Hand-over note after the customer visit

The customer rents handling cells by the month to makers of doors and furniture panels. It wants a six-axis heavy-payload arm with a panel gripper, about 500 a year. Units travel between halls on forklifts, get knocked, and may stand unplugged for two months without losing their position. Price level is middle: a stopped cell hurts more than a dearer part, but every cost has to be justified.

**Load and motion**
- 165 kg on the tool face, gripper included, centre of mass up to 250 mm ahead of the face and 200 mm beside its axis.
- Tool face to ISO 9409-1-125-6-M10, for hirers' own tools.
- Wrist centre at least 2.3 m from the vertical axis, with stations all round the base.
- At least 90 deg/s on the three main joints and 130 on the wrist joints.
- Return to a taught point within 0.5 mm at the tool face.
- The three main joints need end limits that work without the controller.

**Panels**
- Hollow doors, 1,980 x 480 x 40 mm, 14 kg.
- Some have wet faces and may be touched only on their long edges. Others lie in a flat stack with only the top face free. Both kinds without changing tools.
- No panel may fall if air or power fails. The gripper must report whether it holds one.

**Site**
- At most 1.5 t with gripper and panel.
- Base with its plugs within 1.3 x 1.3 m, bolted to a steel plate drilled to suit.
- Forks are 150 x 50 mm and spread to 1,050 mm between centres.
- Their control cabinet stays: two size 16 B connectors, 40-way power and 72-way signal. Air is 6 bar through two 8 mm hoses.
- Wood dust everywhere.
- Hoses along the arm wear first. A fitter must change them within an hour without opening the arm.
- Hirers write their own programs, so hoses must follow every pose the joints allow.

**Design reasoning**

**1. Set the links, then find what 165 kg does to them**

The shoulder stands 312 mm ahead of J1 and 670 mm up. The lower arm is 1,075 mm; the wrist centre lies 1,280 mm along and 225 mm above the elbow. With J2 at its 76-degree forward limit, reach is 312 + 1,043 + 1,300 = 2,655 mm.

The hand is 215 mm long, so the load's centre lies 465 mm ahead of J5 and 200 mm aside.

| Joint | Static need, kN m | Rated / peak, kN m | Reducer, kN m |
|---|---|---|---|
| J1 | none from gravity | 4.7 / 11.7 | 4.9 |
| J2 | about 4.7, balanced (estimate) | 5.0 / 12.5 | 5.0 |
| J3 | payload 165 x 9.81 x 1.80 m = 2.9; about 4.5 with links (estimate) | 4.9 / 12.2 | 4.9 |
| J4, J5 | 165 x 9.81 x 0.506 m = 0.82 | 1.15 / 2.9 | 1.2 |
| J6 | 165 x 9.81 x 0.20 m = 0.32 | 0.85 / 2.1 | 0.85 |

J1 sees inertia instead: the payload alone is 165 x 3.15² = 1,637 kg m².

**2. Carry the arm's weight with springs**

Stretched out, J2 would have to hold about 9.8 kN m. Three ways to do it:
- A bare drive needs 9,800 / (209 x 0.8) = 59 N m from the motor, twice the size used elsewhere, and a reducer to match.
- A counterweight 0.5 m behind the joint, giving 5.7 kN m, weighs 1,160 kg. That breaks the 1.5 t limit.
- A spring balancer behind the shoulder pulls on a pin 225 mm from J2.

I take the balancer. Two nested springs give 57 N/mm together. At 76 degrees they are 448 mm compressed: 25.5 kN on a 0.223 m lever, or 5.7 kN m. J2 keeps about 4.1 kN m there. Its worst point is near 30 degrees of lean, where the springs help less.

The outer spring sees about 810 MPa, so both are shot-peened chrome-silicon steel; their life between the upright arm's 430 MPa and that has to be worked out. At the 78-degree stop the rod carries 26 kN; over its 20 mm relief necks that is 83 MPa, and it swings by 20 either way, where M24 threads in 42CrMo4 bear about 40.

**3. Keep lost motion out of a 2.9 m arm**

One minute of arc at J1 moves the tool face 0.8 mm. A planetary gearbox with three minutes of play would give 2.5 mm. Each joint therefore ends in a bought cycloidal reducer, whose main bearings also carry the joint. Spur and bevel gears sit ahead of it, so their play is divided by its ratio.

J4's bearings see 165 x 9.81 x 0.80 m = 1.3 kN m of tilting from the payload. The supplier must confirm that rating.

Two motor sizes cover six joints, which keeps a hire depot's spares few: 30 N m for J1 to J3, 11 N m for the wrist. All have brakes and absolute encoders.

**4. Put the wrist motors at the elbow**

Motors in the wrist would save shafts and bevels, but each kilogram there costs J3 12.6 N m. Mounted on the elbow housing, their bodies straddle J3's axis. Three concentric shafts run through the forearm, and bevels turn the drive at the wrist.

The forearm is a 140 mm aluminium tube with a 118 mm bore. At its rear end the payload gives 165 x 9.81 x 1.41 m = 2.3 kN m over 133 cm³, or 17 MPa. J3's peak of 12.2 kN m can bring up to 92 MPa, though, and A356 yields at about 85 as cast, so the forearm must be heat-treated to T6, about 165.

The lower arm is a hollow ductile-iron casting with walls of about 15 mm. Thirty M12 screws hold it to J2: 30 x 65 kN x 0.15 x 0.12 m = 35 kN m of friction grip, against a 12.5 kN m peak.

**5. Turn all round without tearing cables**

A cable loop outside the base would be the first thing a forklift catches. The harness rises through J1 instead, in a pipe with an acetal liner of 65 mm bore. J1's motor therefore stands off centre and drives a hollow gear, 28 to 120 teeth.

Half a turn over 0.55 m of free cable is about 330 degrees a metre. The cable grade allows 360, and a loose turn in the base takes a share.

A fixed stop would cost part of the circle. J1's stop post slides 48 mm each way, so the turret makes its full turn and is caught about 2 degrees later. J2 and J3 stop on rubber buffers.

**6. Make the hoses a wear part**

Hoses inside the arm would be protected, but changing them means opening it. From the turret to the gripper they run outside, in a conduit held by eight hinged clamps; only their first length, through J1, lies in the arm's harness. Couplings at the turret and over the elbow let the dress pack and the wrist loop be changed separately.

With valves on the turret, 17 hoses and sensor leads would cross the wrist. A valve island on the gripper cuts that to two hoses and one bus cable. The wrist loop is 2.1 m long, to follow a whole turn of J4 and of J6 together.

**7. Hold wet doors and stacked doors with one tool**

Cups and jaws on one side would put rubber on wet paint. Two aluminium beams carry them instead, with working directions 120 degrees apart and each 60 degrees off the tool axis. Half a turn of J6 swaps them.

- **Jaws:** two stations grip the long edges. The far jaws close to their end stop with 990 N and set the position; the near ones press with 633 N. At a friction of 0.3, 2 x 2 x 633 x 0.3 = 760 N holds a 137 N door.
- **Cups:** six, with 54 mm mouths. At 0.6 bar of vacuum they hold 6 x 137 = 824 N.
- **Sensing:** five optical switches look for the panel, and cylinder and vacuum switches confirm the grip.

**8. Let forks in**

Four bolted pockets have openings of 190 x 89 mm, with centres 916 mm apart. A quarter of 1,240 kg puts 132 MPa in the 19 mm S355 plate at its bolt holes. If only two diagonal pockets carry, it is 264 MPa, still below yield but too near it for a lift that meets thresholds and knocks. Forks are made for three times their load, so before release these plates must be 35 mm thick, with longer screws. With a fork against its pocket's outer wall, 196 mm from the screws instead of 176, that gives 264 x 196/176 x (19/35)² = 87 MPa, against a yield of 345.

**Making, at 500 a year**

- **Sand castings:** this volume repays patterns, and the hollow shapes would need many welds. Base in cast iron; turret, lower arm, balancer housing and both wrist housings in ductile iron; elbow housing, forearm, cheek cover and tool frame in A356, the forearm heat-treated to T6. As a rule they need 1 degree of draft, 3 mm of stock on machined faces, and openings that hold the cores.
- **Gears:** 16MnCr5, turned, cut and case-hardened. Bores and journals are ground but teeth are not, so teeth are thinned by 0.025 module to leave room for distortion.
- **Shafts:** the three long ones start as drawn tube or bar, machined only at their ends.
- **Rod eye:** drop-forged with 7 degrees of draft, then bored.
- **Brackets and plates:** laser-cut, bent or tapped.
- **Beams:** sawn from slotted extrusion.
- **Bought:** motors, reducers, bearings, seals, cylinders, cups, valves, conduit clamps, connectors.

**Assembly and service**

1. Fit the cable pipe, J1 reducer, centre gear and stop post to the base, then lower the turret.
2. Fit J2's reducer and motor, then the lower arm.
3. Hold the balancer's springs down in a press until the rod's nut is on, close the housing over them, and pin it to turret and arm. It must never be opened without that press.
4. Add the elbow, the forearm with its shafts, and the wrist motors.
5. Shim the wrist bevels on a bench, engage the splines and bolt the wrist on.
6. Draw the harness through J1 and clamp it before J1's motor hides the clamp.
7. Add conduit clamps and gripper. Wire the connector panel outside the base and screw it on last.

**Check against the brief**

The model still has the 19 mm pocket plates with their shorter screws and a forearm without the T6 treatment, and it lacks the sockets' guard, the cup beam's catches and the ejectors' check valves and blow-off valves.

- **Payload, 165 kg:** static torque met at J1 and J4 to J6. J2, at 4.7 of 5.0 kN m, and J3, at 4.5 of 4.9, aren't shown until the estimated link masses are worked out from the model. Acceleration and the tilting load on the reducers' bearings are to be tested.
- **Reach and stations all round:** met, 2,655 mm and 360 degrees.
- **Speed:** met, 110 deg/s on the main joints and at least 150 on the wrist. J3's motor comes closest to its 4,000 rpm, at 3,952; J6's reaches 3,898 with J4 and J5 also moving.
- **0.5 mm return:** to be tested. J1 alone uses it up in 0.6 minutes of arc, so the reducers' lost motion has to be summed first. About 2 minutes of play at J6 can move the panel's far end 0.7 mm; the customer has to say whether that will do, or the wrist's gears must be ground.
- **End limits:** fitted on J1 to J3; impact to be tested. The payload alone brings J1's stop, which has no buffer, 0.5 x 1,637 x 1.92² = 3.0 kJ, so the stops must be sized for such blows beforehand.
- **Wet and stacked panels, reporting:** met for static grip; grip in fast moves to be tested.
- **No falling panel:** missed on the cups, whose ejectors stop with the air. Before release the cup beam must get catches that close under the lifted panel and hold it without air or current, and the ejectors need check valves that keep the vacuum while the catches are open, with blow-off valves to let the panel go. The catches' room beside the stack has to be worked out, and how long the vacuum lasts has to be measured. On the jaws a detented valve and a check valve keep the grip; holding time to be tested.
- **Mass:** met, 1,240 kg estimated, and at most 1,254 with the panel, of 1,500.
- **Base:** met, 1,119 x 903 mm with pockets and plugs. Eight 24 mm holes take the bolts to the steel plate, which are still to be sized.
- **Forks:** openings and spacing met; strength missed until the pocket plates are 35 mm thick; the tubes, their welds and the base's iron feet are still to be checked for the same lift.
- **Tool face, connectors, air:** met, with six M10 on a 125 mm circle, 40 and 72 ways, and two 8 mm unions.
- **Two months unplugged:** to be tested. Six encoders at 1 mA need 8.6 Ah from the D cells.
- **Dust:** lip seals and O-rings close the gear rooms; to be tested.
- **Knocks:** not shown; the sockets on the base's rear stand free and need a guard.
- **Hose change in an hour:** to be tested.
- **Hoses in every pose:** to be tested with J5 at its ends. With this gripper, J5 cannot reach its ends at every J6 angle because the beams meet the forearm; the customer's controller must still be set to bar those poses.
- **Price:** not costed.

design.py (build123d, millimetres) builds the pieces and their assembly, and ends with product, the parts list, where each made piece names the folder of its shop programs. Its other words: bodies: what moves as one, the first standing still; joins: how the copies of a body hold; joints: a tree, each at 0 in the pose drawn; stops: copies that meet at the end of a range; loops: pins that close a linkage; couples: gears, screws, belts and cables; springs: their two ends; order: each copy with the way it comes from, and how far; show: about six seconds of the product at work; stands: false if it is held, hung or bolted down; mounted: what a wall, door or bench holds; yearly: how many are made in a year; spec: the ratings, loads, sizes and flows of such a product; drives: what moves each axis; tools: tool points with their payload; harnesses: wires and cables with their ends, holds and runs, cut to length; tolerances: datums, sizes and fits that matter, by piece. Part 1 of 6:

FILE: design.py
"""Six-axis arm for 165 kg with a spring balancer, a dress pack and a double panel gripper."""
import contextlib
import functools
import math
from collections import defaultdict
from dataclasses import dataclass, replace

from build123d import *


# ---------------------------------------------------------------- links and pose
SHOULDER_UP, SHOULDER_OUT, ARM, ELBOW_UP, FOREARM, HAND = 670, 312, 1075, 225, 1280, 215
BASE_TURN, ARM_LEAN, ELBOW_FOLD, WRIST_ROLL, WRIST_BEND, TOOL_ROLL = 15, 23, 56.5, 19, 64, 38
STOCK = 3  # on every cast face that is machined
FORGING_STOCK = 2
DRAFT = 1  # degrees, on the walls that a pattern draws from the sand; a face that is machined leans by more stock
TIGHT = 0.03  # interference of a small wheel
SNUG, EASY = 0.007, 0.015  # a bearing ring that turns is tight by the first (k5), one that floats is clear by the second, and one that stands has its own size (J6)
DOWEL_SLIP = 10.03  # a dowel is pressed into one piece, and slides into a hole of this size in the other
GROOVE = {1.5: (2, 1.15), 2: (3.175, 1.5), 3: (3.969, 2.3)}  # wide and deep for an O-ring's cord, which is squeezed by a quarter
CIRCLIPS = {40: (37.5, 4.4, 1.75), 47: (49.5, 4.4, 1.75), 68: (71, 6.1, 2.5), 80: (83.5, 7, 2.5), 95: (98.5, 8.6, 3)}  # DIN 471 and 472: groove, width, thickness
WASHERS = {"M6": (6.4, 12, 1.6), "M12": (13, 24, 2.5), "M10 large": (10.5, 28, 4), "M12 large": (13, 35, 5)}  # ISO 7089; the large ones are hardened, DIN 6340

X, Y, Z = Vector(1, 0, 0), Vector(0, 1, 0), Vector(0, 0, 1)
HERE, FLIP = Location(), Rot(180, 0, 0)


def facing(way, x=0, y=0, z=0):
    """A place whose z points that way."""
    return Location(Plane((x, y, z), x_dir=Y if abs(way.X) > 0.5 else X, z_dir=way))


def up(height):
    return Pos(0, 0, height)


def turn(angle):
    return Rot(0, 0, angle)


def toward(place, local=Z):
    return (place * Pos(local)).position - place.position


def evenly(count, first=0):
    return [first + 360 * k / count for k in range(count)]


def groups(middles, count, pitch):
    return [middle + pitch * (k - (count - 1) / 2) for middle in middles for k in range(count)]


def ring(place, radius, angles):
    return [place * turn(a) * Pos(radius, 0, 0) for a in angles]


def spots(place, points):
    return [place * Pos(x, y, 0) for x, y in points]


def corners(x, y):
    return [(-x, -y), (x, -y), (x, y), (-x, y)]


def polar(radius, angle):
    return radius * math.cos(math.radians(angle)), radius * math.sin(math.radians(angle))


# Each link is drawn in its own frame: the lower arm along +z, forearm, wrist and tool along -x.
BASE = turn(-BASE_TURN)
TURRET = HERE
LOWER = Pos(-SHOULDER_OUT, 0, SHOULDER_UP) * Rot(0, ARM_LEAN, 0)
FORE = LOWER * up(ARM) * Rot(0, -ELBOW_FOLD, 0)
WRIST = FORE * Pos(-FOREARM, 0, ELBOW_UP) * Rot(WRIST_ROLL, 0, 0)
TILT = WRIST * turn(-WRIST_BEND)
TOOL = TILT * Pos(-HAND, 0, 0) * Rot(-TOOL_ROLL, 0, 0)

# ---------------------------------------------------------------- screws
PITCH = {4: 0.7, 5: 0.8, 6: 1, 8: 1.25, 10: 1.5, 12: 1.75, 16: 2, 20: 2.5, 24: 3}
CORE = {4: 3.3, 5: 4.2, 6: 5, 8: 6.8, 10: 8.5, 12: 10.2, 16: 14, 20: 17.5, 24: 21}
CLEAR = {4: 4.5, 5: 5.5, 6: 6.6, 8: 9, 10: 11, 12: 13.5, 16: 17.5, 20: 22}
HEAD = {4: (7, 3), 5: (8.5, 4), 6: (10, 5), 8: (13, 6), 10: (16, 8), 12: (18, 10), 16: (24, 14), 20: (30, 17)}  # across, key


@dataclass(frozen=True)
class Bolts:
    """A pattern of cap screws, class 12.9, set with thread locker. Its places lie in the joint face and point to the heads."""
    places: list
    m: int
    length: int
    grip: float

    @property
    def heads(self):
        return [place * up(self.grip) for place in self.places]

    def at(self, place):
        return replace(self, places=[place * p for p in self.places])


# ---------------------------------------------------------------- bearings
BEARING = {"6012": (60, 95, 18), "6013": (65, 100, 18), "16008": (40, 68, 9), "6204": (20, 47, 14), "6006": (30, 55, 13), "6202": (15, 35, 11), "61819": (95, 120, 13),
           "3010": (50, 80, 23), "3202": (15, 35, 15.9), "BS2-2208": (40, 80, 28), "NA4907": (35, 55, 20)}  # bore, across, width
STUB_BEARING, EYE_BEARING, TRUNNION_BEARING = "3202", "BS2-2208", "NA4907"
STUB_FIT = 0.01  # both rings of the stub's bearing turn, so both are tight (k5, M6)


# ---------------------------------------------------------------- bought drives
@dataclass(frozen=True)
class Reducer:
    """A two-stage cycloidal reducer; z runs inward from the carrier's output face."""
    name: str
    carrier: int  # across
    length: int
    bore: int
    body: int  # the case across
    case: tuple  # from, to
    flange: tuple  # across, from, to
    case_screws: tuple  # count, circle radius, M, length, grip
    out_screws: tuple  # angles, circle radius, M, length, grip
    pins: int
    throw: float
    first_stage: tuple  # module, input teeth, crank teeth, from, to
    rated: int  # N m
    face_ring: tuple  # the O-ring in the output face: radius, cord
    pilot_ring: tuple  # the O-ring round the case's pilot: z, cord

    @property
    def cranks(self):
        module, sun, planet, *_ = self.first_stage
        return [polar(module * (sun + planet) / 2, a) for a in evenly(3)]

    @property
    def ratio(self):
        """Turns of the input against the carrier, for one of the carrier against the case."""
        return self.pins * self.first_stage[2] / self.first_stage[1]

    @property
    def stack(self):
        """Where the two discs begin, and their pitch."""
        front = self.first_stage[4] + 2 if self.first_stage[3] < self.length else 0
        pitch = round((self.length - front) * 0.19)
        return self.length - round((self.length - front) * 0.28) - 2 * pitch, pitch

    def case_bolts(self, place, from_behind=False):
        count, radius, *screw = self.case_screws
        face = place * (up(self.flange[1]) if from_behind else up(self.flange[2]) * FLIP)
        return Bolts(ring(face, radius, evenly(count, 180 / count)), *screw)

    def out_bolts(self, place):
        angles, radius, *screw = self.out_screws
        return Bolts(ring(place * FLIP, radius, angles), *screw)


J1 = Reducer("J1", 344, 96, 100, 384, (9, 96), (440, 9, 55), (24, 207, 12, 55, 31), (tuple(groups((160, 255, 350), 6, 14)), 157, 16, 50, 28), 60, 2, (2, 51, 39, 3, 19), 4900, (141, 3), (62, 3))
J2 = Reducer("J2", 268, 110, 28, 300, (8, 104), (350, 20, 56), (24, 163, 12, 55, 36), (tuple(groups((54, 174, 294), 10, 11)), 120, 12, 45, 26), 52, 1.8, (2, 15, 60, 112, 128), 5000, (107, 3), (63, 3))
J3 = Reducer("J3", 250, 100, 24, 278, (10, 96), (322, 22, 50), (24, 150, 12, 50, 28), (tuple(groups((30, 150, 270), 10, 11)), 112, 12, 70, 51), 48, 1.8, (1.5, 17, 76, 102, 116), 4900, (100.5, 3), (57, 3))
J4 = Reducer("J4", 176, 74, 57, 210, (6, 79), (240, 53, 71), (16, 113.5, 8, 35, 18), (tuple(evenly(16, 11.25)), 77, 10, 40, 25), 60, 1, (1.5, 39, 36, 76, 88), 1200, (69.6, 1.5), (75, 2))
J5 = Reducer("J5", 176, 67, 54, 208, (6, 67), (250, 55, 67), (12, 115, 8, 45, 27), ((52, 67, *groups((188, 270), 4, 15)), 77, 10, 45, 30), 42, 1.4, (1.25, 36, 48, 69, 79), 1200, (67.7, 2), (49, 2))
J6 = Reducer("J6", 150, 52, 17, 174, (8, 52), (204, 8, 34), (12, 95, 8, 35, 26), (tuple(evenly(12, 15)), 62.5, 8, 20, 7), 36, 1.4, (1, 30, 36, 1, 9), 850, (55.3, 1.5), (40, 2))

J1_GEAR_BEARING = 24  # from the carrier's face to the bearing on which the centre gear stands
J6_ROLLERS = (15, 35, 11.75), (11, 45.75)  # two tapered roller bearings in J6's carrier hold its input shaft: their sizes and places


@dataclass(frozen=True)
class Motor:
    """An AC servo motor with brake and absolute encoder; its shaft points to +z from the flange face."""
    name: str
    square: int
    flange: int
    body: int  # across the flats
    length: int
    cap: int  # the encoder's cap across
    pilot: float
    circle: int
    screw: tuple  # M, length
    shaft: int
    key: tuple  # wide, proud of the shaft
    thread: tuple  # M and depth, in the shaft's end
    rating: str
    torque: int  # N m, without end

    def bolts(self, place):
        return Bolts(ring(place * FLIP, self.circle / 2, evenly(4, 45)), *self.screw, self.flange)

    def sockets(self):
        """The mouths of the power and the encoder socket."""
        return facing(X, self.body / 2 + 22, 0, 42 - self.length), facing(X, self.cap / 2 + 16, 0, -self.length - 22)


SHAFT_LENGTH = 50
MAIN = Motor("Main", 174, 18, 168, 255, 100, 114.3, 200, (12, 35), 32, (10, 3), (12, 28), "5.5 kW 30 N m 4000 rpm", 30)
SMALL = Motor("Wrist", 130, 14, 122, 195, 84, 110, 145, (8, 25), 24, (8, 3), (10, 22), "2.5 kW 11 N m 4000 rpm", 11)

# ---------------------------------------------------------------- base
BASE_LOW, BASE_TOP, DECK_TOP, BASE_HALF, BASE_REAR, FOOT = 5, 207, 160, 250, 410, 40
HOLDER_PADS = -178, 374
J1_FACE = 262
J1_AT = facing(-Z, 0, 0, J1_FACE)
ANCHORS = corners(218, 278) + corners(305, 236)
POCKET, POCKET_LENGTH, POCKET_PLATE, POCKET_X, POCKET_Y = (203.2, 101.6, 6.35), 120, 19.05, 298, 458  # 8 x 4 inch tube
POCKET_BOLTS = Bolts(spots(up(FOOT), [(-25, 176), (25, 176)]), 16, 50, POCKET_PLATE)
POCKETS = [Pos(x, y, 0) * turn(180 * (y > 0)) for x, y in corners(POCKET_X, POCKET_Y)]
PIPE, PIPE_FOOT, PIPE_FLOOR, PIPE_TOP = 80, 138, 150, 325
PIPE_BOLTS = Bolts(ring(up(PIPE_FLOOR), 54, evenly(4, 45)), 6, 14, 6.35)
PIPE_RING = 46, 2  # radius, cord
LINER = 65, 78, 4  # the pipe's liner: bore, and its collar across and high
FLOOR_AT, FLOOR_BOLTS = facing(-Z, 0, 0, 10), Bolts(spots(HERE, corners(160, 224)), 6, 14, 1.9)  # the harness's loose turn glides on a sheet under the base
EARTH_BOLT = Bolts([facing(X, 338, 60, 130)], 6, 12, 1)  # over a ring terminal, on bare metal
SHEET, PANEL_SHEET = 3.04, 4.76
PANEL_AT = facing(X, BASE_REAR, 0, 107)
PANEL_BOLTS = Bolts(spots(PANEL_AT, corners(232, 60) + corners(90, 86)), 6, 16, PANEL_SHEET)
SOCKETS_AT = spots(PANEL_AT * up(PANEL_SHEET), [(-170, -10), (-85, -10)])  # power, signal
SOCKET_BOLTS = Bolts(spots(HERE, corners(16, 51.5)), 4, 10, 5)  # size 16 B, 103 x 32
BATTERY_AT = PANEL_AT * Pos(135, 0, PANEL_SHEET)
BATTERY_BOLTS = Bolts(spots(HERE, corners(48, 48)), 4, 10, 5)
UNIONS_AT = spots(PANEL_AT * up(PANEL_SHEET), [(-15, -35), (25, -35)])
SHELF_AT, SHELF = Pos(BASE_REAR, 0, 42), (200, 126, 7.94)  # welded to the panel for the harness's first clamp: long, wide, thick
EARTH_BAR_AT, EARTH_BAR_BOLTS = PANEL_AT * Pos(0, 42, 0) * FLIP, Bolts(spots(HERE, [(-41, 0), (41, 0)]), 4, 14, 10)
PANEL_EARTH = Bolts([PANEL_AT * Pos(-128, -58, PANEL_SHEET)], 6, 10, 1.6)  # for the cabinet's earth lead
# J1's stop: the dog pushes the post along a slot, so that the turret makes its whole turn and is caught 2 degrees beyond either end.
POST_AT, DOG_TIP = Pos(368, 0, BASE_TOP + 2), 380
POST_SHANK, POST_SLIDE, SHOE = (32, 21), 48, 15.88
POST_BOLT = Bolts([up(-POST_SHANK[1])], 16, 65, 50)
EYE_PLUG = Bolts([Pos(335, -130, BASE_TOP)], 20, 25, 0)  # closes the hole for a lifting eye
NAME_PLATE_AT = Pos(-66, -BASE_HALF, BASE_LOW) * Rot(-DRAFT, 0, 0) * facing(-Y, 0, 0, 67)
BASE_NIPPLE = facing(-Y, -10, -240, 184)
DOG_BOLTS = Bolts(spots(facing(-Z, 0, 0, 256), [(-243, -45), (-262, -20), (-262, 20), (-243, 45)]), 12, 25, 7.94)

# ---------------------------------------------------------------- turret
TURRET_FLANGE, TURRET_UNDER, TURRET_FLOOR, TABLE = 565, 256, 290, (352, 378)
CHEEK_OUT, CHEEK_IN, DRUM, DRUM_FACE, J2_FACE = -335, -311, 464, -105, -134
J2_CASE, J2_OUT = facing(Y, -SHOULDER_OUT, J2_FACE, SHOULDER_UP), facing(Y, 0, J2_FACE, 0)
J2_MOTOR = facing(-Y, -SHOULDER_OUT, 50, SHOULDER_UP)
CENTRE_GEAR, J1_PINION, J1_MODULE, J1_MOTOR_WAY = 120, 28, 2, 75
J1_MOTOR = facing(-Z, *polar(J1_MODULE * (CENTRE_GEAR + J1_PINION) / 2, J1_MOTOR_WAY), 444)
J1_BEARING, J1_TEETH = 109, 145  # from the motor's face down to its pinion's bearing and teeth
END_PLAY, RELIEF, PIPE_SEAL_UP = 0.4, 112, 316  # over the centre gear's upper bearing: the shoulder is relieved for its turning ring, and the seal stands clear of it
BUFFER_AT = facing(-Y, -SHOULDER_OUT, -66, SHOULDER_UP) * turn(22) * Pos(266, 0, 0) * facing(Y)
LARGE_BUFFER, BUFFER = (56, 24, 10, 16), (30, 15, 8, 12)  # across, high, M, stud
BEAK, ARM_STOP = 222, 78  # the way of the face that stops the lower arm in front, and the lean at which its buffers meet it
TURRET_PLUGS = [Pos(79, -29, 326), facing(Y, -SHOULDER_OUT - 128, 32, SHOULDER_UP + 30)]  # grease outlets of J1 and J2

# ---------------------------------------------------------------- balancer
BALANCER_Y, PIVOT_X, CRANK = -160, 325, 225
PIVOT = Vector(PIVOT_X, BALANCER_Y, SHOULDER_UP)
CRANK_PIN = (LOWER * Pos(CRANK, BALANCER_Y, 0)).position
REACH = (PIVOT - CRANK_PIN).length
BALANCER = Location(Plane(PIVOT, x_dir=Y, z_dir=PIVOT - CRANK_PIN))
CAN, CAN_BORE, CAN_SEAM, CAN_REAR, CAP_FRONT, TRUNNION = 284, 256, -295, 231, -325, 148.5
CAN_BOLTS = Bolts(ring(facing(-Z, 0, 0, CAN_SEAM), 145, groups(evenly(4, 45), 3, 13)), 12, 50, CAN_SEAM - CAP_FRONT)
LID_BOLTS = Bolts(ring(up(CAN_REAR), 66, evenly(4, 45)), 8, 20, 6.35)
BUSH_FLANGE, WIPER = 16, (36, 48, 5)
BUSH_BOLTS = Bolts(ring(facing(-Z, 0, 0, CAP_FRONT), 38, evenly(4, 45)), 6, 25, 10)
BUSH_NIPPLE = facing(Y, 0, 48, -BUSH_FLANGE / 2)
ROD, EYE, NECK_END, ROD_LENGTH = 36, (108, 38.1), 69, 590  # the eye across and thick; lengths from its middle
EYE_STUD, NUT_STUD = 27, 48  # M24 at both ends of the rod
EYE_PLUG_AT = facing(X) * turn(66) * facing(Y, 0, EYE[0] / 2, 0)  # grease
SEAT_STEP, PLATE_HUB = 4, 20  # each spring is centred by a step of both seats
SPRING_FOOT, SPRING_SEAT = CAN_SEAM - SEAT_STEP, ROD_LENGTH + PLATE_HUB - REACH
# Across, wire, active coils, free length, and how far the seats lie forward. The ends are ground; the spring steel is chrome-silicon 54SiCr6, shot peened
# Together 57 N/mm: 13.5 kN with the arm upright, 25.5 kN at full reach, and 39 mm from solid on J2's stop
SPRINGS = {"Outer": (246, 24, 8, 735, 0), "Inner": (190, 18, 11, 735, SEAT_STEP)}
THRUST_WASHER = 42, 66, 1.5
TRUNNIONS = [facing(way, PIVOT_X, BALANCER_Y + 178 * way.Y, SHOULDER_UP) for way in (-Y, Y)]
TRUNNION_BOLTS, PIN_BOLTS = Bolts(ring(HERE, 35, evenly(4, 45)), 6, 16, 3), Bolts(ring(HERE, 17, evenly(4, 45)), 6, 16, 3)
CRANK_CAP = facing(-Y, CRANK, -213, 0)
CRANK_BOLTS = Bolts(ring(HERE, 35, evenly(3, 30)), 6, 16, 3)
PIN_SHOULDER, PIN_SPACER = 39, 5.5  # from the cap to the eye's bearing, and from that to the fork's inner cheek

# ---------------------------------------------------------------- lower arm
SHOULDER_HUB, ELBOW_HUB, ARM_WALL = 380, 330, 15
ARM_PARTING = -234  # of its mould, in the floor of the elbow's inner dish
ARM_OUT, ARM_IN, ARM_SLOPE, CHANNEL = (-215, -288), (-118, -208), 6, 8
J3_FACE = -215
J3_OUT, J3_CASE = facing(Y, 0, J3_FACE, ARM), facing(Y, 0, J3_FACE, 0)
ARM_FACE = Pos(0, ARM_OUT[0], 190) * Rot(ARM_SLOPE, 0, 0) * facing(-Y)
CABLE_X = -72
ARM_CLAMPS = spots(ARM_FACE * up(-CHANNEL), [(CABLE_X, 125), (CABLE_X, 632)])
CLAMP_PLATE_BOLTS = Bolts(spots(HERE, corners(50, 42)), 6, 14, SHEET)
COVER_AT, COVER_UP = ARM_FACE * Pos(CABLE_X, 335, -CHANNEL), 57
COVER_BOLTS = Bolts(spots(HERE, corners(55, 102)), 6, 70, COVER_UP + 1.9)
BRIDGE_AT, BRIDGE_SPAN, BRIDGE_UP = ARM_FACE * Pos(-81, 500, 8), 107, 42
BRIDGE_BOLTS = Bolts(spots(HERE, [(-BRIDGE_SPAN, 0), (BRIDGE_SPAN, 0)]), 12, 25, 4.76 + WASHERS["M12"][2])
PLUGS = [facing(-Y, 18, -158, 68), facing(-Y, 0, -262, ARM + 58)]
KIDNEY_AT = facing(-Y, 0, -180, 0)
FRONT_LUG = facing(-Y) * turn(BEAK - ARM_STOP) * Pos(260, -BUFFER[1], 0)
ARM_BUFFERS = [FRONT_LUG * facing(Y, 0, 0, z) for z in (65, 97)]
HUB_BOSSES = spots(facing(-Y, 0, -221, 0), [(-172, -28), (7, -174), (162, 5)])

# ---------------------------------------------------------------- elbow and forearm
ELBOW_FLANGE, ELBOW_FACE, BOX_FACE, MOTOR_PLATE, ROOT, NOSE = 384, -165, -156, -156, -268, -952
J3_MOTOR = facing(-Y, 0, -41, 0)
# J3's stop: a block on the flange and a lug on the lower arm, each as middle radius, half width, first and last angle
ELBOW_STOP_AT, ELBOW_STOP, ELBOW_LUG = facing(-Y, 0, ELBOW_FACE, 0) * turn(135), (180, 17, -39, 39), (185, 19, 251, 293)
ELBOW_STOP_BOLTS = Bolts(ring(HERE, 176, groups([0], 5, 15)), 10, 40, 20.75)
ELBOW_BUFFERS = [turn(a) * facing(Y * math.copysign(1, a), ELBOW_STOP[0], 0, 16) for a in ELBOW_STOP[2:]]
AXIS = facing(X, 0, 0, ELBOW_UP)  # along the forearm: its z is the forearm's x
WHEEL, PINION, MODULE = 56, 24, 2.5
MOTOR_WAYS = {"J4": 317, "J5": 43, "J6": 143}
WRIST_MOTORS = {joint: AXIS * Pos(*polar(MODULE * (WHEEL + PINION) / 2, way), MOTOR_PLATE) * FLIP for joint, way in MOTOR_WAYS.items()}
WHEELS_AT = {"J4": -236, "J5": -201, "J6": -180}  # their rear faces
ROOT_FLANGE = 22
ROOT_BOLTS = Bolts(ring(AXIS * up(ROOT) * FLIP, 102, [-MOTOR_WAYS["J4"] + 36 * k for k in range(1, 10)]), 12, 50, ROOT_FLANGE + WASHERS["M12"][2])
ROOT_DOWEL = AXIS * up(ROOT) * FLIP * turn(162 - MOTOR_WAYS["J4"]) * Pos(102, 0, 0)
GEAR_FLOOR, GEAR_ROOF = -226, -176  # the gearbox's room
REAR_BEARING, FRONT_BEARING, FLOAT = -300, -878, 0.4  # the front faces of the outer tube's bearings, and how far the front one floats each way
TUBE_SEALS = {"Outer": (63, 85, 10), "Middle": (40, 47, 4), "Inner": (22, 30, 4)}  # on each of the three shafts
ROOT_RING = 86, 3  # radius, cord
TUBE, TUBE_BORE = 140, 118
J4_FACE = -1023
J4_CASE, J4_OUT = AXIS * up(J4_FACE), facing(X, J4_FACE + FOREARM, 0, 0)
RAIL_AT = Pos(-689, 0, ELBOW_UP + 84)
RAIL_BOLTS = Bolts(spots(RAIL_AT, [(-86, 0), (86, 0)]), 10, 25, 12.7)
GEARBOX_TOP = 366
ELBOW_PLUGS = [facing(Y, 120, -44, -30), Pos(-205, 45, GEARBOX_TOP), facing(-Z, -205, 73, 96)]  # grease: J3's outlet, the gearbox's inlet and outlet
NOSE_PLUG = facing(-Y, 0, -124, -935)  # grease inlet of J4 and J5
ELBOW_NECK = [(0, 0, 156), (-78, 171, 36), (-200, 155, 54)]  # its outline, as a belt round these circles
LIFTING_EAR = [(-108, -56, 30), (-146, -142, 28), (-46, -116, 30)]  # beside the J3 motor; the eye is in the second circle
ELBOW_CLAMPS = [facing(-Y, -226, -158, 296) * turn(-16), Pos(-208, -76, 36) * Rot(0, -118, 0)]  # on the gearbox's side, and on the neck's front
MOTOR_CLIP, MOTOR_BUNDLE = Bolts([facing(Y, -166, 143, 125)], 8, 14, 2), 24  # on the edge of the motors' plate, between the J4 motor's bore and its screw

# ---------------------------------------------------------------- wrist
J5_FACE, J6_FACE, CHEEK, COUNTER_X = -70, -199, (60, 102), -110
J5_AT, J6_AT = facing(-Z, 0, 0, J5_FACE), facing(X, J6_FACE, 0, 0)
LARGE_BEVEL, SMALL_BEVEL = (4, 18, 11), (3, 16, 10)  # module, teeth, face
BEVEL_HOLES = {LARGE_BEVEL: 75.4, SMALL_BEVEL: 50.4}  # a bevel's tips are turned off to pass the shoulder of its bearing's seat
SHIM, SHIMS = 0.5, {15: 21, 25: 35, 50: 62}  # DIN 988, by bore; picked to set each bevel's mesh and each upright shaft's end play
CHEEK_GEAR, ROOM_FLOOR, GEARS_UP, LOWER_BEARING = 22, 82, 85, 33  # teeth, and heights in the cheek
CROSS_SEALS = {"Wrist": (35, 55, 7), "Cheek": (35, 62, 7)}
RING_PLAN, CROWN = [(0, 0, 125), (-122, 45, 38), (-124, 0, 38), (-122, -45, 38)], 120
# The yoke flows from the cheek's round end over the nose and down to the J5 ring. Each row is a section: its inner and its outer point (x, z),
# and its half widths inside, in the middle and outside.
YOKE = [((0, CHEEK[0]), (0, CROWN), (64, 67, 65)), ((-22, CHEEK[0]), (-42, CROWN), (65, 69, 68)), ((-42, 63), (-86, CROWN), (64, 78, 73)), ((-59, 58), (-132, 122), (58, 87, 78)),
        ((-69, 45), (-162, 110), (37, 90, 85)), ((-73, 25), (-163, 60), (17, 80, 94)), ((-73, 0), (-162, 6), (12, 73, 92)), ((-73, -32), (-162, -42), (15, 76, 90)),
        ((-73, -68), (-160, -76), (38, 83, 79)), ((-73, -104), (-146, -106), (56, 78, 60))]
YOKE_FULLNESS = (1, 1, 5.5, 2.5, 5.5, 1, 1)  # the weights of a section's poles: the more at its corners, the squarer it is
CHEEK_END = [(63, 0.14, 14), (61, 0.34, 5), (53, 0.6, 0), (39, 0.83, 0), (20, 0.98, 0)]  # its round end: x, share of the first row's width, and how much flatter it is
CHIN = [(0, -131), (126, -131), (163, -100, 30), (166, -70), (0, -70)]  # the ring's front is rounded off toward the nose: (r, z)
GEAR_ROOM, CHEEK_RING = [(0, 0, 33), (COUNTER_X, 0, 33)], (3.5, 2)  # the O-ring's way outside the room, and its cord
CHEEK_BOLTS = Bolts(spots(up(CHEEK[1]), [(45, 0)] + [(x, y) for x in (6, -58, -122) for y in (-45, 45)]), 6, 16, 7)
CHEEK_DOWELS = [(-26, 47), (-90, -47)]  # reamed through cover and housing together
CHEEK_PLUG = Pos(COUNTER_X / 4, 0, CROWN - CHEEK[1] - 1)  # J6's grease inlet
# J4 and J5 share one fill of grease, from the forearm's nose to the J5 cover.
WRIST_PLUGS = [Pos(150, 0, 64), facing(Y, 0, 56, 0)]  # its vents
BEVEL_THRUST = 64 + SHIM  # from the apex to the back of a large bevel's bearing
LARGE_JOURNAL = 50.011  # k5, for that bearing
COVER_RING = 102, 2  # under the J5 cover: radius, cord
NECK = 104
PATCH_AT, PATCH_BOLTS = facing(-Y, 125, -NECK / 2, 0), Bolts(spots(HERE, [(0, -22), (0, 22)]), 4, 8, 1.9)
SPLINE, FINE_SPLINE = (1.25, 30), (1, 16)  # module, teeth
THIN, SPLINE_PLAY = 0.025, 0.02  # modules off each gear's teeth, for what hardening moves them, and mm in a spline; the reducers bring it down to 2 minutes of arc at J6
TOOL_BOLTS = Bolts(ring(facing(-X), 62.5, evenly(6, 30)), 10, 30, 16)  # ISO 9409-1-125-6-M10

# ---------------------------------------------------------------- gripper
BEAM_ENDS, BEAM_PLATE, WING = (-825, 510), 12.7, 16
CLAMP_BEAM = Pos(-55, -200, 0) * turn(60)  # y points away from the robot
CUP_BEAM = Pos(-55, 145, 0) * turn(120)
PLATE_MIDDLE, WING_HALF, GATE_Y = -55, 77, -30
BACK_RIB, BACK_RIBS = (18, 16), [(-134, -29, 8), (-134, 49, -120)]  # wide and high; each one's ends (y) and middle (z)
BEAM_PLATES = [beam * facing(-Y, 0, 0, PLATE_MIDDLE) * turn(a) for beam, a in ((CLAMP_BEAM, 0), (CUP_BEAM, 180))]
WING_BOLTS = Bolts(spots(up(BEAM_PLATE), [(36, -42), (36, 0), (36, 42)]), 8, 25, WING)
SLOT_BOLTS = Bolts(spots(HERE, [(-20, -78), (-20, -30), (-20, 30), (-20, 78)]), 8, 25, BEAM_PLATE)
TIE_X, TIE_Y, STATION_TIE, TIE_STRAP = 49, 100, 78, 15.88
STATION_BOLTS = Bolts(spots(HERE, corners(20, 45)), 8, 25, BEAM_PLATE)
CYLINDER_THICK, PISTON = 58, (128, 140)  # the piston's place with the jaw shut
CYLINDER_BOLTS = Bolts(spots(HERE, [(x, y) for x in (70, 190) for y in (-23, 23)]), 8, 70, CYLINDER_THICK)
# The far jaws close to the end of their stroke and give the panel its place; the weaker near ones press it there.
# At 6 bar they pull 990 and 633 N: the panel keeps its place up to 2.5 g, and the pads' friction holds it up to 5 g.
JAW_CYLINDERS = {"Far": (50, 20, 0), "Near": (40, 16, 10)}  # bore, rod, stroke to spare
JAW_UP, JAW_BOLTS = 20, Bolts(spots(HERE, [(-22, 0), (10, 0)]), 8, 25, 15.88)
FINGER_BOLTS = Bolts(spots(HERE, [(-14, 0), (4, 0), (22, 0)]), 8, 40, 25.4)
PAD_BOLTS = Bolts(spots(HERE, [(-112, 0), (-70, 0)]), 6, 35, 25.4)
PAD_PLAN, PAD_FACING = (-126, -56, -12.7, 12.7, 3), 3.18
SENSOR_PLATE_BOLTS, SENSOR_X = Bolts(spots(HERE, [(-20, 0), (20, 0)]), 6, 16, 4.76), (-105, -75)
FINGER_UP, SENSOR_UP = 136, 98
CUP_BOLTS = Bolts(spots(HERE, [(20, -12), (20, 12)]), 8, 16, 4.76)
CUP_OUT, CUP_MIDDLE, CUP_SPREAD, CUP_BRACKET = 74, 42, 92, 42
CUP_BAR_BOLTS = Bolts(spots(HERE, [(-12, 0), (12, 0)]), 8, 14, 4.76)
ISLAND_AT, SPLITTER_AT = CUP_BEAM * facing(-Y, 0, 0, 350), CLAMP_BEAM * facing(X, 40, 40, -315)
ISLAND_BOLTS, SPLITTER_BOLTS = Bolts(spots(HERE, corners(20, 108)), 8, 20, 8), Bolts(spots(HERE, corners(20, 72)), 8, 20, 8)
POST_FOOT, POST_RING, POST_LENGTH = facing(-X, -WING, -25, 108) * turn(-15), 287, 400
BLOCK = (68, 48, 44)  # wide, high, long
BLOCK_BOLTS = Bolts(spots(HERE, [(-25, 0), (25, 0)]), 8, 60, BLOCK[1])
STATIONS, CUPS, SWITCH_UP = (395, -712), (110, -334, -738), -644
PANEL, PANEL_X, PANEL_FOOT, JAW_STROKE = (40, 480, 1980), -164, -1085, 30
BAR = 25.4

# ---------------------------------------------------------------- cable holders
CONDUIT, ARM_BUNDLE, J1_BUNDLE = 54, 51, 39  # a rubber block's bore is 2 mm under its sleeved bundle
SQUEEZE = 1.5  # the block stands so much higher than its strap
STRAP, STRAP_BOLTS = (64, 56, 44), Bolts(spots(HERE, [(-50, 0), (50, 0)]), 8, 20, SHEET)  # inside width, height, length
HOLDER_UP, SWIVEL_UP = 50, 62
HOLDER_BOLTS = Bolts(spots(HERE, [(0, -25), (0, 25)]), 8, 16, 6)
BASE_CLAMP = SHELF_AT * Pos(26 - SHELF[0], 0, SHELF[2]) * turn(90)
J1_CLAMP = facing(Y, -66, 15, 664)  # high on the inner cheek, so that 0.55 m of the harness stands free along J1
J1_BRACKET_BOLTS, TUB_TIE = Bolts(spots(up(326), [(-68, -24), (-68, 24)]), 8, 16, 4.76), facing(-X, -96.76, 0, 404)
CHEEK_PLATE = facing(Y, 0, CHEEK_IN, 0)
CHEEK_PLATE_BOLTS = Bolts(spots(HERE, [(-48, -428), (-88, -428)]), 8, 20, 7.94)
TURRET_CLAMP = CHEEK_PLATE * Pos(-122, -510, CHEEK_PLATE_BOLTS.grip) * turn(110)
TURRET_HOLDERS = [facing(-Y, x, CHEEK_OUT - 4.76, 467) * turn(90) for x in (224, -52)]
DECK_CHANNEL = 60, 8  # wide and deep: it sinks the holder clear of the rocking balancer
DECK_HOLDER = Pos(220, -150, TABLE[1] - DECK_CHANNEL[1]) * turn(90)
RING_BRACKET_BOLTS = Bolts(spots(up(GEARBOX_TOP), [(-205, -20), (-205, 20)]), 8, 20, 4.76)
STAND_BOLTS = Bolts(spots(up(GEARBOX_TOP), [(-190, 80), (-225, 80)]), 8, 20, 6.35)
RUN_SKEW = 10  # the holder on the stand points at the one over the wrist
RING_GUIDE, STAND_HOLDER = facing(-X, -278, 0, 408) * turn(90), Pos(-378, 80, 487) * turn(90 + RUN_SKEW)
BAR_ENDS, BAR_UP, BAR_TOP, BAR_BEND = (-575, -896), ELBOW_UP + 84 + 12.7 + BLOCK[1] / 2, 432, 40
RAIL_BLOCK = RAIL_AT * up(RAIL_BOLTS.grip) * turn(90)
BAR_HOLDER = Pos(BAR_ENDS[1], 0, BAR_TOP + 8) * turn(90)

# ================================================================ sketches and features
WORK, OPEN, CHIPS = {}, [], []


def piece(build):
    """Builds a piece once, and keeps the list of its machined features for the programs."""
    @functools.cache
    @functools.wraps(build)
    def make(*sizes):
        OPEN.append([])
        part = build(*sizes)
        WORK[id(part)] = OPEN.pop()
        return part
    return make


def note(kind, **sizes):
    OPEN[-1].append(dict(kind=kind, **sizes))


def rounded(points, bevel=False):
    """The edges of a closed outline; a third number rounds or bevels that corner."""
    ends = []
    for before, here, after in zip(points[-1:] + points[:-1], points, points[1:] + points[:1]):
        p = Vector(*here[:2])
        if len(here) < 3 or not here[2]:
            ends.append((p, None, p))
            continue
        a, b = (Vector(*before[:2]) - p).normalized(), (Vector(*after[:2]) - p).normalized()
        half = math.radians(a.get_angle(b)) / 2
        back = here[2] if bevel else here[2] / math.tan(half)
        ends.append((p + a * back, None if bevel else p + (a + b).normalized() * (here[2] / math.sin(half) - here[2]), p + b * back))
    edges = []
    for (start, middle, end), (onward, *_) in zip(ends, ends[1:] + ends[:1]):
        if start != end:
            edges.append(Edge.make_line(start, end) if middle is None else Edge.make_three_point_arc(start, middle, end))
        if end != onward:
            edges.append(Edge.make_line(end, onward))
    return edges


def outline(points):
    return Face(Wire(rounded(points)))


def oblong(x0, x1, y0, y1, radius=0):
    return outline([(x0, y0, radius), (x1, y0, radius), (x1, y1, radius), (x0, y1, radius)])


def disc(d, x=0, y=0):
    return Face(Wire.make_circle(d / 2, Plane((x, y, 0))))


def polygon(sides, flats, first=0):
    return outline([polar(flats / 2 / math.cos(math.pi / sides), a) for a in evenly(sides, first + 180 / sides)])


def belt(circles, grow=0):
    """The outline of a belt laid anticlockwise round circles (x, y, r); a negative r is a hollow curve."""
    circles = [(Vector(x, y), r + grow) for x, y, r in circles]
    normals = []
    for (a, ra), (b, rb) in zip(circles, circles[1:] + circles[:1]):
        normals.append(math.degrees(math.atan2((b - a).Y, (b - a).X) - math.acos((ra - rb) / (b - a).length)))
    edges = []
    for k, (centre, r) in enumerate(circles):
        first, last = normals[k - 1], normals[k]
        sweep = (last - first) % 360 if r > 0 else -((first - last) % 360)
        edges.append(Edge.make_three_point_arc(*(centre + Vector(*polar(r, first + sweep * f)) for f in (0, 0.5, 1))))
        onward, r_onward = circles[(k + 1) % len(circles)]
        edges.append(Edge.make_line(centre + Vector(*polar(r, last)), onward + Vector(*polar(r_onward, last))))
    return Face(Wire(edges))


def band(middle, half, first, last):
    """A piece of a ring, from one angle to the other."""
    outer, inner = ([polar(r, a) for a in (first, (first + last) / 2, last)] for r in (middle + half, middle - half))
    return Face(Wire([Edge.make_three_point_arc(*outer), Edge.make_line(outer[2], inner[2]), Edge.make_three_point_arc(*inner[::-1]), Edge.make_line(inner[0], outer[0])]))


def prism(sketch, place, low, high, edge=0):
    solid = Solid.extrude(sketch.moved(up(low)), Z * (high - low))
    if edge:
        solid = solid.fillet(edge, [e for e in solid.edges() if e.bounding_box().size.Z < 1e-3])
    return solid.moved(place)


def drafted(sketch, place, low, high, parting, draft=DRAFT):
    """A prism that narrows both ways from its mould's parting."""
    face = sketch.face() if sketch.face().normal_at().Z > 0 else -sketch.face()
    halves = [Solid.extrude_taper(face, Z * (high - parting), draft)] if high > parting else []
    halves += [Solid.extrude_taper(face, Z * (parting - low), draft).mirror(Plane.XY)] if low < parting else []
    return (halves[0] + halves[1:]).moved(place * up(parting))


def ridged(low, high):
    """What lies between two heights, whose faces have draft from a parting at y = 0."""
    less = 200 * math.tan(math.radians(DRAFT))
    return prism(outline([(0, low), (200, low + less), (200, high - less), (0, high), (-200, high - less), (-200, low + less)]), facing(X), -200, 200)


def spun(points, place=HERE, bevel=False):
    """A section (r, z) revolved about the place's z."""
    return Solid.revolve(Face(Wire(rounded(points, bevel))).moved(Rot(90, 0, 0)), 360, Axis.Z).moved(place)


def slab(sketch, place, low, high, edge=0, mode=Mode.ADD):
    add([prism(sketch, p, low, high, edge) for p in (place if isinstance(place, list) else [place])], mode=mode)


def hollow(sketch, place, low, high, edge=0):
    slab(sketch, place, low, high, edge, Mode.SUBTRACT)


def cored(name, *solids):
    """The room of a sand core, with its prints."""
    add(list(solids), mode=Mode.SUBTRACT)
    note("core", name=name, room=solids[0] + solids[1:])


def boss(place, d, high):
    """A cast boss that blends into the sloping face on which it stands."""
    return spun([(0, -14), (d / 2 + 4, -14), (d / 2 + 4, -1), (d / 2 + 1, 1.5, 3), (d / 2, high, 2), (0, high)], place)


def sleeve(d, bore, low, high, place=HERE, mode=Mode.ADD):
    add(spun([(bore / 2, low), (d / 2, low), (d / 2, high), (bore / 2, high)], place), mode=mode)


def cut(*solids):
    if CHIPS:
        CHIPS[-1] += solids
    else:
        add(list(solids), mode=Mode.SUBTRACT)


@contextlib.contextmanager
def machining(casting):
    """The features that are cut into a casting."""
    note("casting", shape=casting.part)
    CHIPS.append([])
    yield
    cut(*CHIPS.pop())


def turned(points, off=False):
    """A lathe piece from its section (r, z, chamfer), or what is turned off a casting."""
    (cut if off else add)(spun(points, bevel=True))
    note("turned off" if off else "turned", points=[(e.position_at(0).X, e.position_at(0).Y) for e in rounded(points, True)])


def faced(place, d, inner=0, stock=STOCK):
    cut(spun([(inner / 2, 0), (d / 2, 0), (d / 2, stock + 0.5), (inner / 2, stock + 0.5)], place))
    note("face", place=place, d=d, inner=inner, stock=stock)


def milled(sketch, place, depth=STOCK):
    """A flat of that outline, with the place in its floor."""
    cut(prism(sketch, place, 0, depth + 0.5))
    note("pocket", place=place, sketch=sketch, stock=depth)


def bored(place, d, depth, cored=0, lead=0.8):
    """A seat with a lead-in, from a cored or smaller hole."""
    mouth = [(d / 2, -lead), (d / 2 + lead, 0)] if lead else [(d / 2, 0)]
    cut(spun([(0, 0), (0, -depth), (d / 2, -depth), *mouth], place))
    note("bore", place=place, d=d, depth=depth, cored=cored, lead=lead)


def grooved(place, way, cord):
    """An O-ring's groove along the edge of that sketch."""
    (width, depth), edge = GROOVE[cord], way.outer_wire()
    cut(prism(Face(edge.offset_2d(width / 2), [edge.offset_2d(-width / 2)]), place, -depth, 0.5))
    note("groove", place=place, sketch=way, width=width, depth=depth)


def clip_groove(d, start, way=1):
    """The section (r, z) of a circlip's groove in a shaft or bore, from its loaded side."""
    groove, _, thick = CIRCLIPS[d]
    end = start + way * (thick + 0.15)
    return [(d / 2, start), (groove / 2, start), (groove / 2, end), (d / 2, end)]


def recessed(place, d):
    """A circlip's groove in a milled bore; the place lies on its floor side."""
    cut(spun(clip_groove(d, 0), place))
    note("recess", place=place, d=d, groove=CIRCLIPS[d][0], width=CIRCLIPS[d][2] + 0.15)


def drilled(places, d, depth, flat=False, ream=False):
    point = 0 if flat else 0.3 * d
    cut(*(spun([(0, 0), (0, -depth - point), (d / 2, -depth), (d / 2, 0)], p) for p in places))
    note("hole", places=places, d=d, depth=depth, flat=flat, ream=ream)


def engaged(bolts):
    return math.ceil(bolts.length - bolts.grip + 1.5 * PITCH[bolts.m])


def tapped(places, m=0, depth=0, through=0):
    """Threads for a pattern of screws, or of that size at those places."""
    if isinstance(places, Bolts):
        places, m, depth = places.places, places.m, engaged(places)
    depth, deeper = (through, through) if through else (depth, depth + 2 * PITCH[m])
    core = [(0, -depth)] if through else [(0, -deeper - 0.3 * CORE[m]), (CORE[m] / 2, -deeper), (CORE[m] / 2, -depth)]
    cut(*(spun([(0, 0), *core, (m / 2, -depth), (m / 2, 0)], p) for p in places))
    note("thread", places=places, m=m, depth=depth, drill=deeper, through=bool(through))


def cleared(bolts, counterbore=0, from_face=False):
    """Clearance holes for a pattern of screws, drilled from the heads' side or from the joint face."""
    if counterbore:
        drilled([p * up(counterbore) for p in bolts.heads], HEAD[bolts.m][0] + 2, counterbore, flat=True)
    drilled([p * FLIP for p in bolts.places] if from_face else bolts.heads, CLEAR[bolts.m], bolts.grip + 0.5)


def plate(sketch, thickness, holes=(), low=0, place=HERE):
    """A piece cut from sheet; holes are (x, y, d) or sketches."""
    holes = [disc(h[2], *h[:2]) if isinstance(h, tuple) else h for h in holes]
    extrude(sketch.moved(place * up(low)), thickness, dir=toward(place))
    if holes:
        add([prism(h, place * up(low), 0, thickness) for h in holes], mode=Mode.SUBTRACT)
    note("plate", thickness=thickness, sketches=[sketch, *holes], place=place * up(low))


def holes_for(bolts):
    return [(p.position.X, p.position.Y, CLEAR[bolts.m]) for p in bolts.places]


def folded(path, width, thickness, holes):
    """A strip bent along a path (x, z) that runs on its underside; holes are (place, d)."""
    radius, points = thickness * 1.25, [Vector(*p) for p in path]
    lefts = [Z.cross((b - a).normalized()) for a, b in zip(points, points[1:])]
    under, over = [path[0]], [tuple(points[0] + lefts[0] * thickness)[:2]]
    for p, a, b in zip(points[1:], lefts, lefts[1:]):
        rises = a.cross(b).Z > 0
        under.append((p.X, p.Y, radius + thickness * rises))
        over.append((*tuple(p + (a + b) * (thickness / (1 + a.dot(b))))[:2], radius + thickness * (not rises)))
    slab(outline(under + [path[-1], tuple(points[-1] + lefts[-1] * thickness)[:2]] + over[::-1]), facing(-Y), -width / 2, width / 2)
    add([prism(disc(d), place, -thickness - 0.1, thickness + 0.1) for place, d in holes], mode=Mode.SUBTRACT)
    note("folded", path=path, width=width, thickness=thickness, radius=radius, holes=holes)


def flank(module, count, thin, pressure=20):
    """Half the angle that an involute tooth spans at a radius."""
    pitch = module * count / 2
    base = pitch * math.cos(math.radians(pressure))
    involute = lambda r: math.sqrt(max(r / base, 1) ** 2 - 1) - math.acos(min(base / r, 1))
    return base, lambda r: math.degrees((math.pi * module / 2 - thin) / (2 * pitch) + involute(pitch) - involute(r))


def teeth(module, count, first=0):
    """A spur gear's outline, with a tooth at that angle."""
    base, half = flank(module, count, THIN * module)
    pitch = module * count / 2
    root, tip = pitch - 1.25 * module, pitch + module
    radii, edges = (max(base, root), pitch, tip), []
    for a in evenly(count, first):
        rise, fall = [polar(r, a - half(r)) for r in radii], [polar(r, a + half(r)) for r in radii[::-1]]
        gap = [fall[-1], polar(root, a + half(root)), polar(root, a + 360 / count - half(root)), polar(radii[0], a + 360 / count - half(radii[0]))]
        gap = gap if base > root else gap[1:3]
        edges += [Edge.make_three_point_arc(*rise), Edge.make_line(rise[-1], fall[0]), Edge.make_three_point_arc(*fall), *map(Edge.make_line, gap, gap[1:])]
    return Face(Wire(edges))


def spline(module, count, socket=False):
    """The corners of an involute spline, or of its socket."""
    _, half = flank(module, count, -SPLINE_PLAY if socket else 0, 25)
    pitch = module * count / 2
    radii = (pitch - module, pitch, pitch + module + 0.15) if socket else (pitch - 1.25 * module, pitch, pitch + module)
    return [polar(r, a + side * half(r)) for a in evenly(count) for side in (-1, 1) for r in radii[::-side]]


def hobbed(module, count, low, high, splined=False):
    sketch = outline(spline(module, count)) if splined else teeth(module, count)
    hollow(Face(disc(module * (count + 2) + 2).outer_wire(), [sketch.outer_wire()]), HERE, low, high)
    note("hob", module=module, teeth=count, low=low, high=high, pressure=25 if splined else 20, backlash=0 if splined else THIN * module)


def splined(module, count, low, high):
    hollow(outline(spline(module, count, True)), HERE, low, high)
    note("broach", low=low, high=high, section={"type": "polygon", "outline": spline(module, count, True)})


def keyway(width, to, low, high):
    hollow(oblong(0, to, -width / 2, width / 2), HERE, low, high)
    note("broach", low=low, high=high, section={"type": "keyway", "w": width, "to": to})


def key_outline(width, length):
    return oblong(-width / 2, width / 2, -length / 2, length / 2, width / 2)


def keyseat(d, key, middle):
    width, length, height = key
    milled(key_outline(width, length), facing(X, d / 2 - 0.6 * height, 0, middle), 0.6 * height)


def ground(d, low, high, inside=False):
    note("grind", d=d, low=low, high=high, inside=inside)


def bevel_rim(module, count, face, front, back):
    """Section (r, z) of a mitre gear's rim about its apex: from the front face over the toe and the tips to the back face."""
    pitch, s = module * count / 2, math.sqrt(0.5)
    toe, tip = 1 - face * s / pitch, (pitch + 0.85 * module * s, pitch - 0.85 * module * s)
    most = BEVEL_HOLES[module, count, face] / 2 - 0.4
    return [(2 * pitch * toe - front, front), (tip[0] * toe, tip[1] * toe), (most, most * tip[1] / tip[0]), (most, 2 * pitch - most), (2 * pitch - back, back)]


def bevel_gap(module, count):
    """The corners of a tooth gap on the back cone, from its involute; the gap lies on +x."""
    cone, s = module * count * math.sqrt(0.5), math.sqrt(0.5)
    _, half = flank(module, count * math.sqrt(2), THIN * module)
    side = [polar(cone + f * module, 180 / (count * math.sqrt(2)) - half(cone + f * module)) for f in (-1.05, -0.4, 0.3, 1)]
    side.insert(0, (cone - 1.17 * module, 0.5 * side[0][1]))
    return [Vector(r * s, y, (2 * cone - r) * s) for r, y in side + [(r, -y) for r, y in side[::-1]]]


def bevel_teeth(module, count, face):
    """Straight teeth that taper to the apex."""
    toe, heel = ([p * f for p in bevel_gap(module, count)] for f in (0.95 - face / (module * count * math.sqrt(0.5)), 1.03))
    walls = [(toe[k - 1], toe[k], heel[k], heel[k - 1]) for k in range(len(toe))]
    gap = Solid(Shell([Face(Wire.make_polygon(points)) for points in (toe, heel, *walls)]))
    cut(*(gap.moved(turn(a)) for a in evenly(count, 180 / count)))
    note("bevel", teeth=count, module=module, face=face)


def meshed(angle, count, other, way):
    """The angle of a gear with `other` teeth that lies that way from one with `count` at that angle."""
    return way + 180 + 180 / other - (angle - way) * count / other


# ================================================================ standard parts
@piece
def make_screw(m, length):
    across, key = HEAD[m]
    with BuildPart() as screw:
        add(spun([(0, -length), (m / 2, -length, 0.6), (m / 2, 0), (across / 2, 0), (across / 2, m, m / 10), (0, m)], bevel=True))
        hollow(polygon(6, key), HERE, 0.45 * m, m)
    return screw.part


@piece
def make_set_screw():
    with BuildPart() as screw:
        add(spun([(0, -10), (4, -10, 0.6), (4, 0), (0, 0)], bevel=True))
        hollow(polygon(6, 4), HERE, -4, 0)
    return screw.part


@piece
def make_plug():
    with BuildPart() as plug:
        add(spun([(0, -8), (5, -8, 0.6), (5, 0), (0, 0)], bevel=True))
        hollow(polygon(6, 5), HERE, -4, 0)
    return plug.part


@piece
def make_nut(m, flats, height):
    with BuildPart() as nut:
        extrude(polygon(6, flats), height)
        hollow(disc(m), HERE, 0, height)
    return nut.part


@piece
def make_dowel(d, length):
    with BuildPart() as dowel:
        add(spun([(0, 0), (d / 2, 0, 0.6), (d / 2, length, 0.6), (0, length)], bevel=True))
    return dowel.part


@piece
def make_washer(bore, d, thick):
    with BuildPart() as washer:
        sleeve(d, bore, 0, thick)
    return washer.part


def make_shim(bore):
    return make_washer(bore + 0.1, SHIMS[bore] - 0.1, SHIM)


@piece
def make_circlip(d):
    """As it lies in its groove; one in a bore tapers to a third at its ends, one on a shaft has its mean width, and the eyes are left out"""
    groove, width, thick = CIRCLIPS[d]
    way = math.copysign(1, d - groove)
    edges = disc(groove), disc(groove + way * 4 * width / 3, width / 3 * (way < 0))
    with BuildPart() as clip:
        slab(edges[way > 0], HERE, 0, thick)
        hollow(edges[way < 0], HERE, 0, thick)
        hollow(oblong(0, d, -d / 12, d / 12), HERE, 0, thick)
    return clip.part


@piece
def make_key(width, length, height):
    """DIN 6885 A; it stands on the floor of its seat."""
    with BuildPart() as key:
        extrude(key_outline(width, length), height)
    return key.part

@piece
def make_ring(d, bore, width):
    """A bearing's ring."""
    with BuildPart() as part:
        add(spun([(bore / 2, 0, 0.5), (d / 2, 0, 0.5), (d / 2, width, 0.5), (bore / 2, width, 0.5)], bevel=True))
    return part.part


def make_bearing_ring(kind, part):
    """A rolling bearing as two rings, without its balls or rollers"""
    bore, across, width = BEARING[kind]
    middle = (across + bore) / 2
    return make_ring(*{"inner": (middle - 0.1, bore), "outer": (across, middle)}[part], width)


@piece
def make_stub_bearing(part):
    """Both rows of balls are drawn as one ring that lies in the races"""
    bore, across, width = BEARING[STUB_BEARING]
    middle, half = (across + bore) / 4, 2.4 if part == "balls" else 2.45
    balls = spun([(middle + r, width / 2 + z, half - 0.4) for r, z in corners(half, half + 2)])
    with BuildPart() as bearing_part:
        add({"inner": make_ring(2 * middle - 2.5, bore, width), "balls": balls, "outer": make_ring(across, 2 * middle + 2.5, width)}[part])
        if part != "balls":
            add(balls, mode=Mode.SUBTRACT)
    return bearing_part.part


@piece
def make_o_ring(radius, cord):
    with BuildPart() as seal:
        Torus(radius, cord / 2)
    return seal.part


def make_pilot_o_ring(r):
    cord = r.pilot_ring[1]
    return make_o_ring((r.body - GROOVE[cord][1]) / 2, cord)


@piece
def make_cheek_o_ring():
    grow, cord = CHEEK_RING
    way = belt(GEAR_ROOM, grow).outer_wire()
    with BuildPart() as seal:
        with BuildSketch(Plane(way.position_at(0), z_dir=way.tangent_at(0))):
            Circle(cord / 2)
        sweep(path=way)
    return seal.part


LIP = 0.8  # a full-sized seal's lip is this much tighter than its shaft


@piece
def make_lip_seal(bore, d, width):
    r, outer, k = bore / 2, d / 2, min((d - bore) / 14, width / 6, 1)
    with BuildPart() as seal:
        add(spun([(r - k * LIP, 0), (r + 2.5 * k, 0), (r + 2.5 * k, width - 2 * k), (outer - 2 * k, width - 2 * k), (outer - 2 * k, 0), (outer, 0), (outer, width), (r + k, width), (r - k * LIP, 2 * k)]))
    return seal.part


@piece
def make_nipple():
    """DIN 71412 grease nipple, M10."""
    with BuildPart() as nipple:
        add(spun([(0, -8), (5, -8), (5, 0), (2.5, 0), (2.5, 10), (3.3, 12), (2, 15), (0, 15)]))
        extrude(polygon(6, 14), 6)
    return nipple.part


@piece
def make_buffer(d, high, m, stud):
    with BuildPart() as buffer:
        add(spun([(0, -stud), (m / 2, -stud), (m / 2, 0), (d / 2, 0), (d / 2, high, high / 5), (0, high)]))
    return buffer.part


# ================================================================ reducers
def pin_ring(r):
    """The radius of the pins' circle, and of one pin."""
    circle = r.carrier / 2 + 1
    return circle, round(1.7 * circle / r.pins, 1)


def crank_sizes(r):
    journal = round(0.13 * r.carrier)
    return journal, journal + 2 * r.throw + 5


def posts(r):
    return [(*polar(0.31 * r.carrier, a), round(0.17 * r.carrier)) for a in evenly(3, 60)]


def bearing_width(r):
    start, pitch = r.stack
    return min(start - r.case[0] - 7, r.case[1] - start - 2 * pitch)


def face_groove(radius, cord, place):
    width, depth = GROOVE[cord]
    sleeve(2 * radius + width, 2 * radius - width, -depth, 0, place, Mode.SUBTRACT)


@piece
def make_reducer_case(r, twist):
    """The pins are drawn as one with the case"""
    (start, pitch), (circle, pin), (across, front, back) = r.stack, pin_ring(r), r.flange
    count, radius, m, _, grip = r.case_screws
    with BuildPart() as case:
        sleeve(r.body, r.carrier + 14, *r.case)
        sleeve(across, r.carrier + 14, front, back)
        seats = disc(2 * circle).cut(*(disc(2 * pin, *polar(circle, a)) for a in evenly(r.pins, twist))).face()
        slab(Face(disc(r.carrier + 15).outer_wire(), [seats.outer_wire()]), HERE, start, start + 2 * pitch)
        hollow(disc(CLEAR[m]), ring(HERE, radius, evenly(count, 180 / count)), front, back)
        z, (width, depth) = r.pilot_ring[0], GROOVE[r.pilot_ring[1]]
        sleeve(r.body + 1, r.body - 2 * depth, z - width / 2, z + width / 2, mode=Mode.SUBTRACT)
        if r is J5:
            face_groove(*COVER_RING, up(back))
        if back - front > grip:  # notches for the heads, two to each
            hollow(oblong(radius - 12, across, -40, 40, 9), [turn(a) for a in evenly(count // 2, 360 / count)], front, back - grip)
    return case.part


@piece
def make_carrier(r):
    (start, pitch), (journal, _), (module, _, planet, front, back) = r.stack, crank_sizes(r), r.first_stage
    with BuildPart() as carrier:
        sleeve(r.carrier, r.bore, 0, start - 0.2)
        sleeve(r.carrier, r.bore, start + 2 * pitch + 0.2, r.length)
        add([prism(disc(d, x, y), HERE, start - 1, start + 2 * pitch + 1) for x, y, d in posts(r)])
        hollow(disc(journal + 0.1), spots(HERE, r.cranks), 0, r.length)
        if front < r.length:  # the first stage lies sunk in the output face
            hollow(disc(2 * r.cranks[0][0] + module * (planet + 2) + 2), HERE, 0, back + 2)
        if r is J1:
            hollow(disc(120), HERE, 0, 37)
        if r is J6:
            (_, across, width), (first, second) = J6_ROLLERS
            sleeve(across + 9, r.bore, r.length - 1, second + width)
            hollow(disc(across), [up(first), up(second)], 0, width)
        face_groove(*r.face_ring, FLIP)
        tapped(r.out_bolts(HERE))
    return carrier.part


@piece
def make_crank(r):
    (start, pitch), (journal, eccentric), (module, _, planet, front, back) = r.stack, crank_sizes(r), r.first_stage
    with BuildPart() as crank:
        slab(disc(journal), HERE, min(front + 1, start - 10), max(back - 1, r.length - 1))
        slab(disc(eccentric, r.throw), HERE, start, start + pitch - 0.2)
        slab(disc(eccentric, -r.throw), HERE, start + pitch + 0.2, start + 2 * pitch)
        slab(teeth(module, planet), HERE, front, back)
    return crank.part


@piece
def make_disc(r, side):
    """A cycloid disc about its own centre, with one lobe fewer than there are pins."""
    (circle, pin), (_, eccentric), points = pin_ring(r), crank_sizes(r), []
    for a in evenly(8 * (r.pins - 1)):
        path = Vector(*polar(circle, a)) - Vector(*polar(side * r.throw, r.pins * a))
        outward = Vector(*polar(circle, a)) - Vector(*polar(side * r.throw * r.pins, r.pins * a))
        points.append(path - outward.normalized() * (pin + 0.4))
    with BuildPart() as lobed:
        windows = [disc(r.bore + 2 * r.throw), *(disc(eccentric + 0.2, x, y) for x, y in r.cranks), *(disc(d + 2 * r.throw + 1, x, y) for x, y, d in posts(r))]
        extrude(Face(Wire(Edge.make_spline(points, periodic=True)), [w.outer_wire() for w in windows]), r.stack[1] - 0.4, dir=Z)
    return lobed.part


def input_angle(r):
    return meshed(0, r.first_stage[2], r.first_stage[1], 180)


J4_KEY, J5_KEY, J6_KEY, BEVEL_KEY = (12, 18, 6), (10, 16, 5), (6, 14, 6), (5, 12, 5)


@piece
def make_input_gear(r, twist=0):
    module, sun, _, front, back = r.first_stage
    with BuildPart() as gear:
        slab(teeth(module, sun, input_angle(r) + twist), HERE, front, back)
        if r in (J2, J3):
            face = {J2: 184, J3: 174}[r]
            slab(disc(r.bore - 3), HERE, r.length - 8, back + 3)
            slab(disc(46), HERE, back + 2, face - 6)
            hollow(disc(CLEAR[MAIN.thread[0]]), HERE, 0, face)
            hollow(disc(MAIN.shaft + EASY), HERE, face - SHAFT_LENGTH - 1, face)
            hollow(oblong(0, MAIN.shaft / 2 + 3.3, -5, 5), HERE, face - SHAFT_LENGTH - 1, face)
        elif r is J4:
            slab(disc(54), HERE, 66, back + 3)
            slab(disc(72), HERE, back + 2, 128)
            hollow(disc(44), HERE, 0, 128)
            hollow(disc(58), HERE, 103, 128)
            hollow(oblong(0, 31.8, -6, 6), HERE, 103, 128)
        elif r is J5:
            slab(outline(spline(*SPLINE)), HERE, 3, 32)
            slab(disc(52), HERE, 31, front - 1)
            slab(disc(40), HERE, front - 2, front + 1)
        else:
            slab(disc(15 + SNUG), HERE, back - 1, COUNTER_X - J6_FACE - 15)
            hollow(key_outline(*BEVEL_KEY[:2]), facing(X, 4.5, 0, COUNTER_X - J6_FACE - 22), 0, 4)
    return gear.part


# ================================================================ motors
@piece
def make_motor_case(m):
    inside, rear = m.body - 18, -m.length
    with BuildPart() as case:
        slab(oblong(-m.square / 2, m.square / 2, -m.square / 2, m.square / 2, 14), HERE, -m.flange, 0)
        slab(disc(m.pilot), HERE, 0, 4)
        slab(polygon(8, m.body), HERE, rear, -m.flange)
        slab(disc(28), m.sockets()[0], -24, 0)
        hollow(disc(inside), HERE, rear + 16, -m.flange)
        hollow(disc(m.shaft + 30), HERE, -m.flange, -2)
        hollow(disc(m.shaft + 30), HERE, rear + 2, rear + 16)
        hollow(disc(m.shaft + 3.3), HERE, rear, 4)
        hollow(disc(CLEAR[m.screw[0]]), m.bolts(HERE).places, 0, m.flange)
        sleeve(m.pilot + 9, m.pilot + 1, -2.4, 0, mode=Mode.SUBTRACT)  # O-ring groove
    return case.part
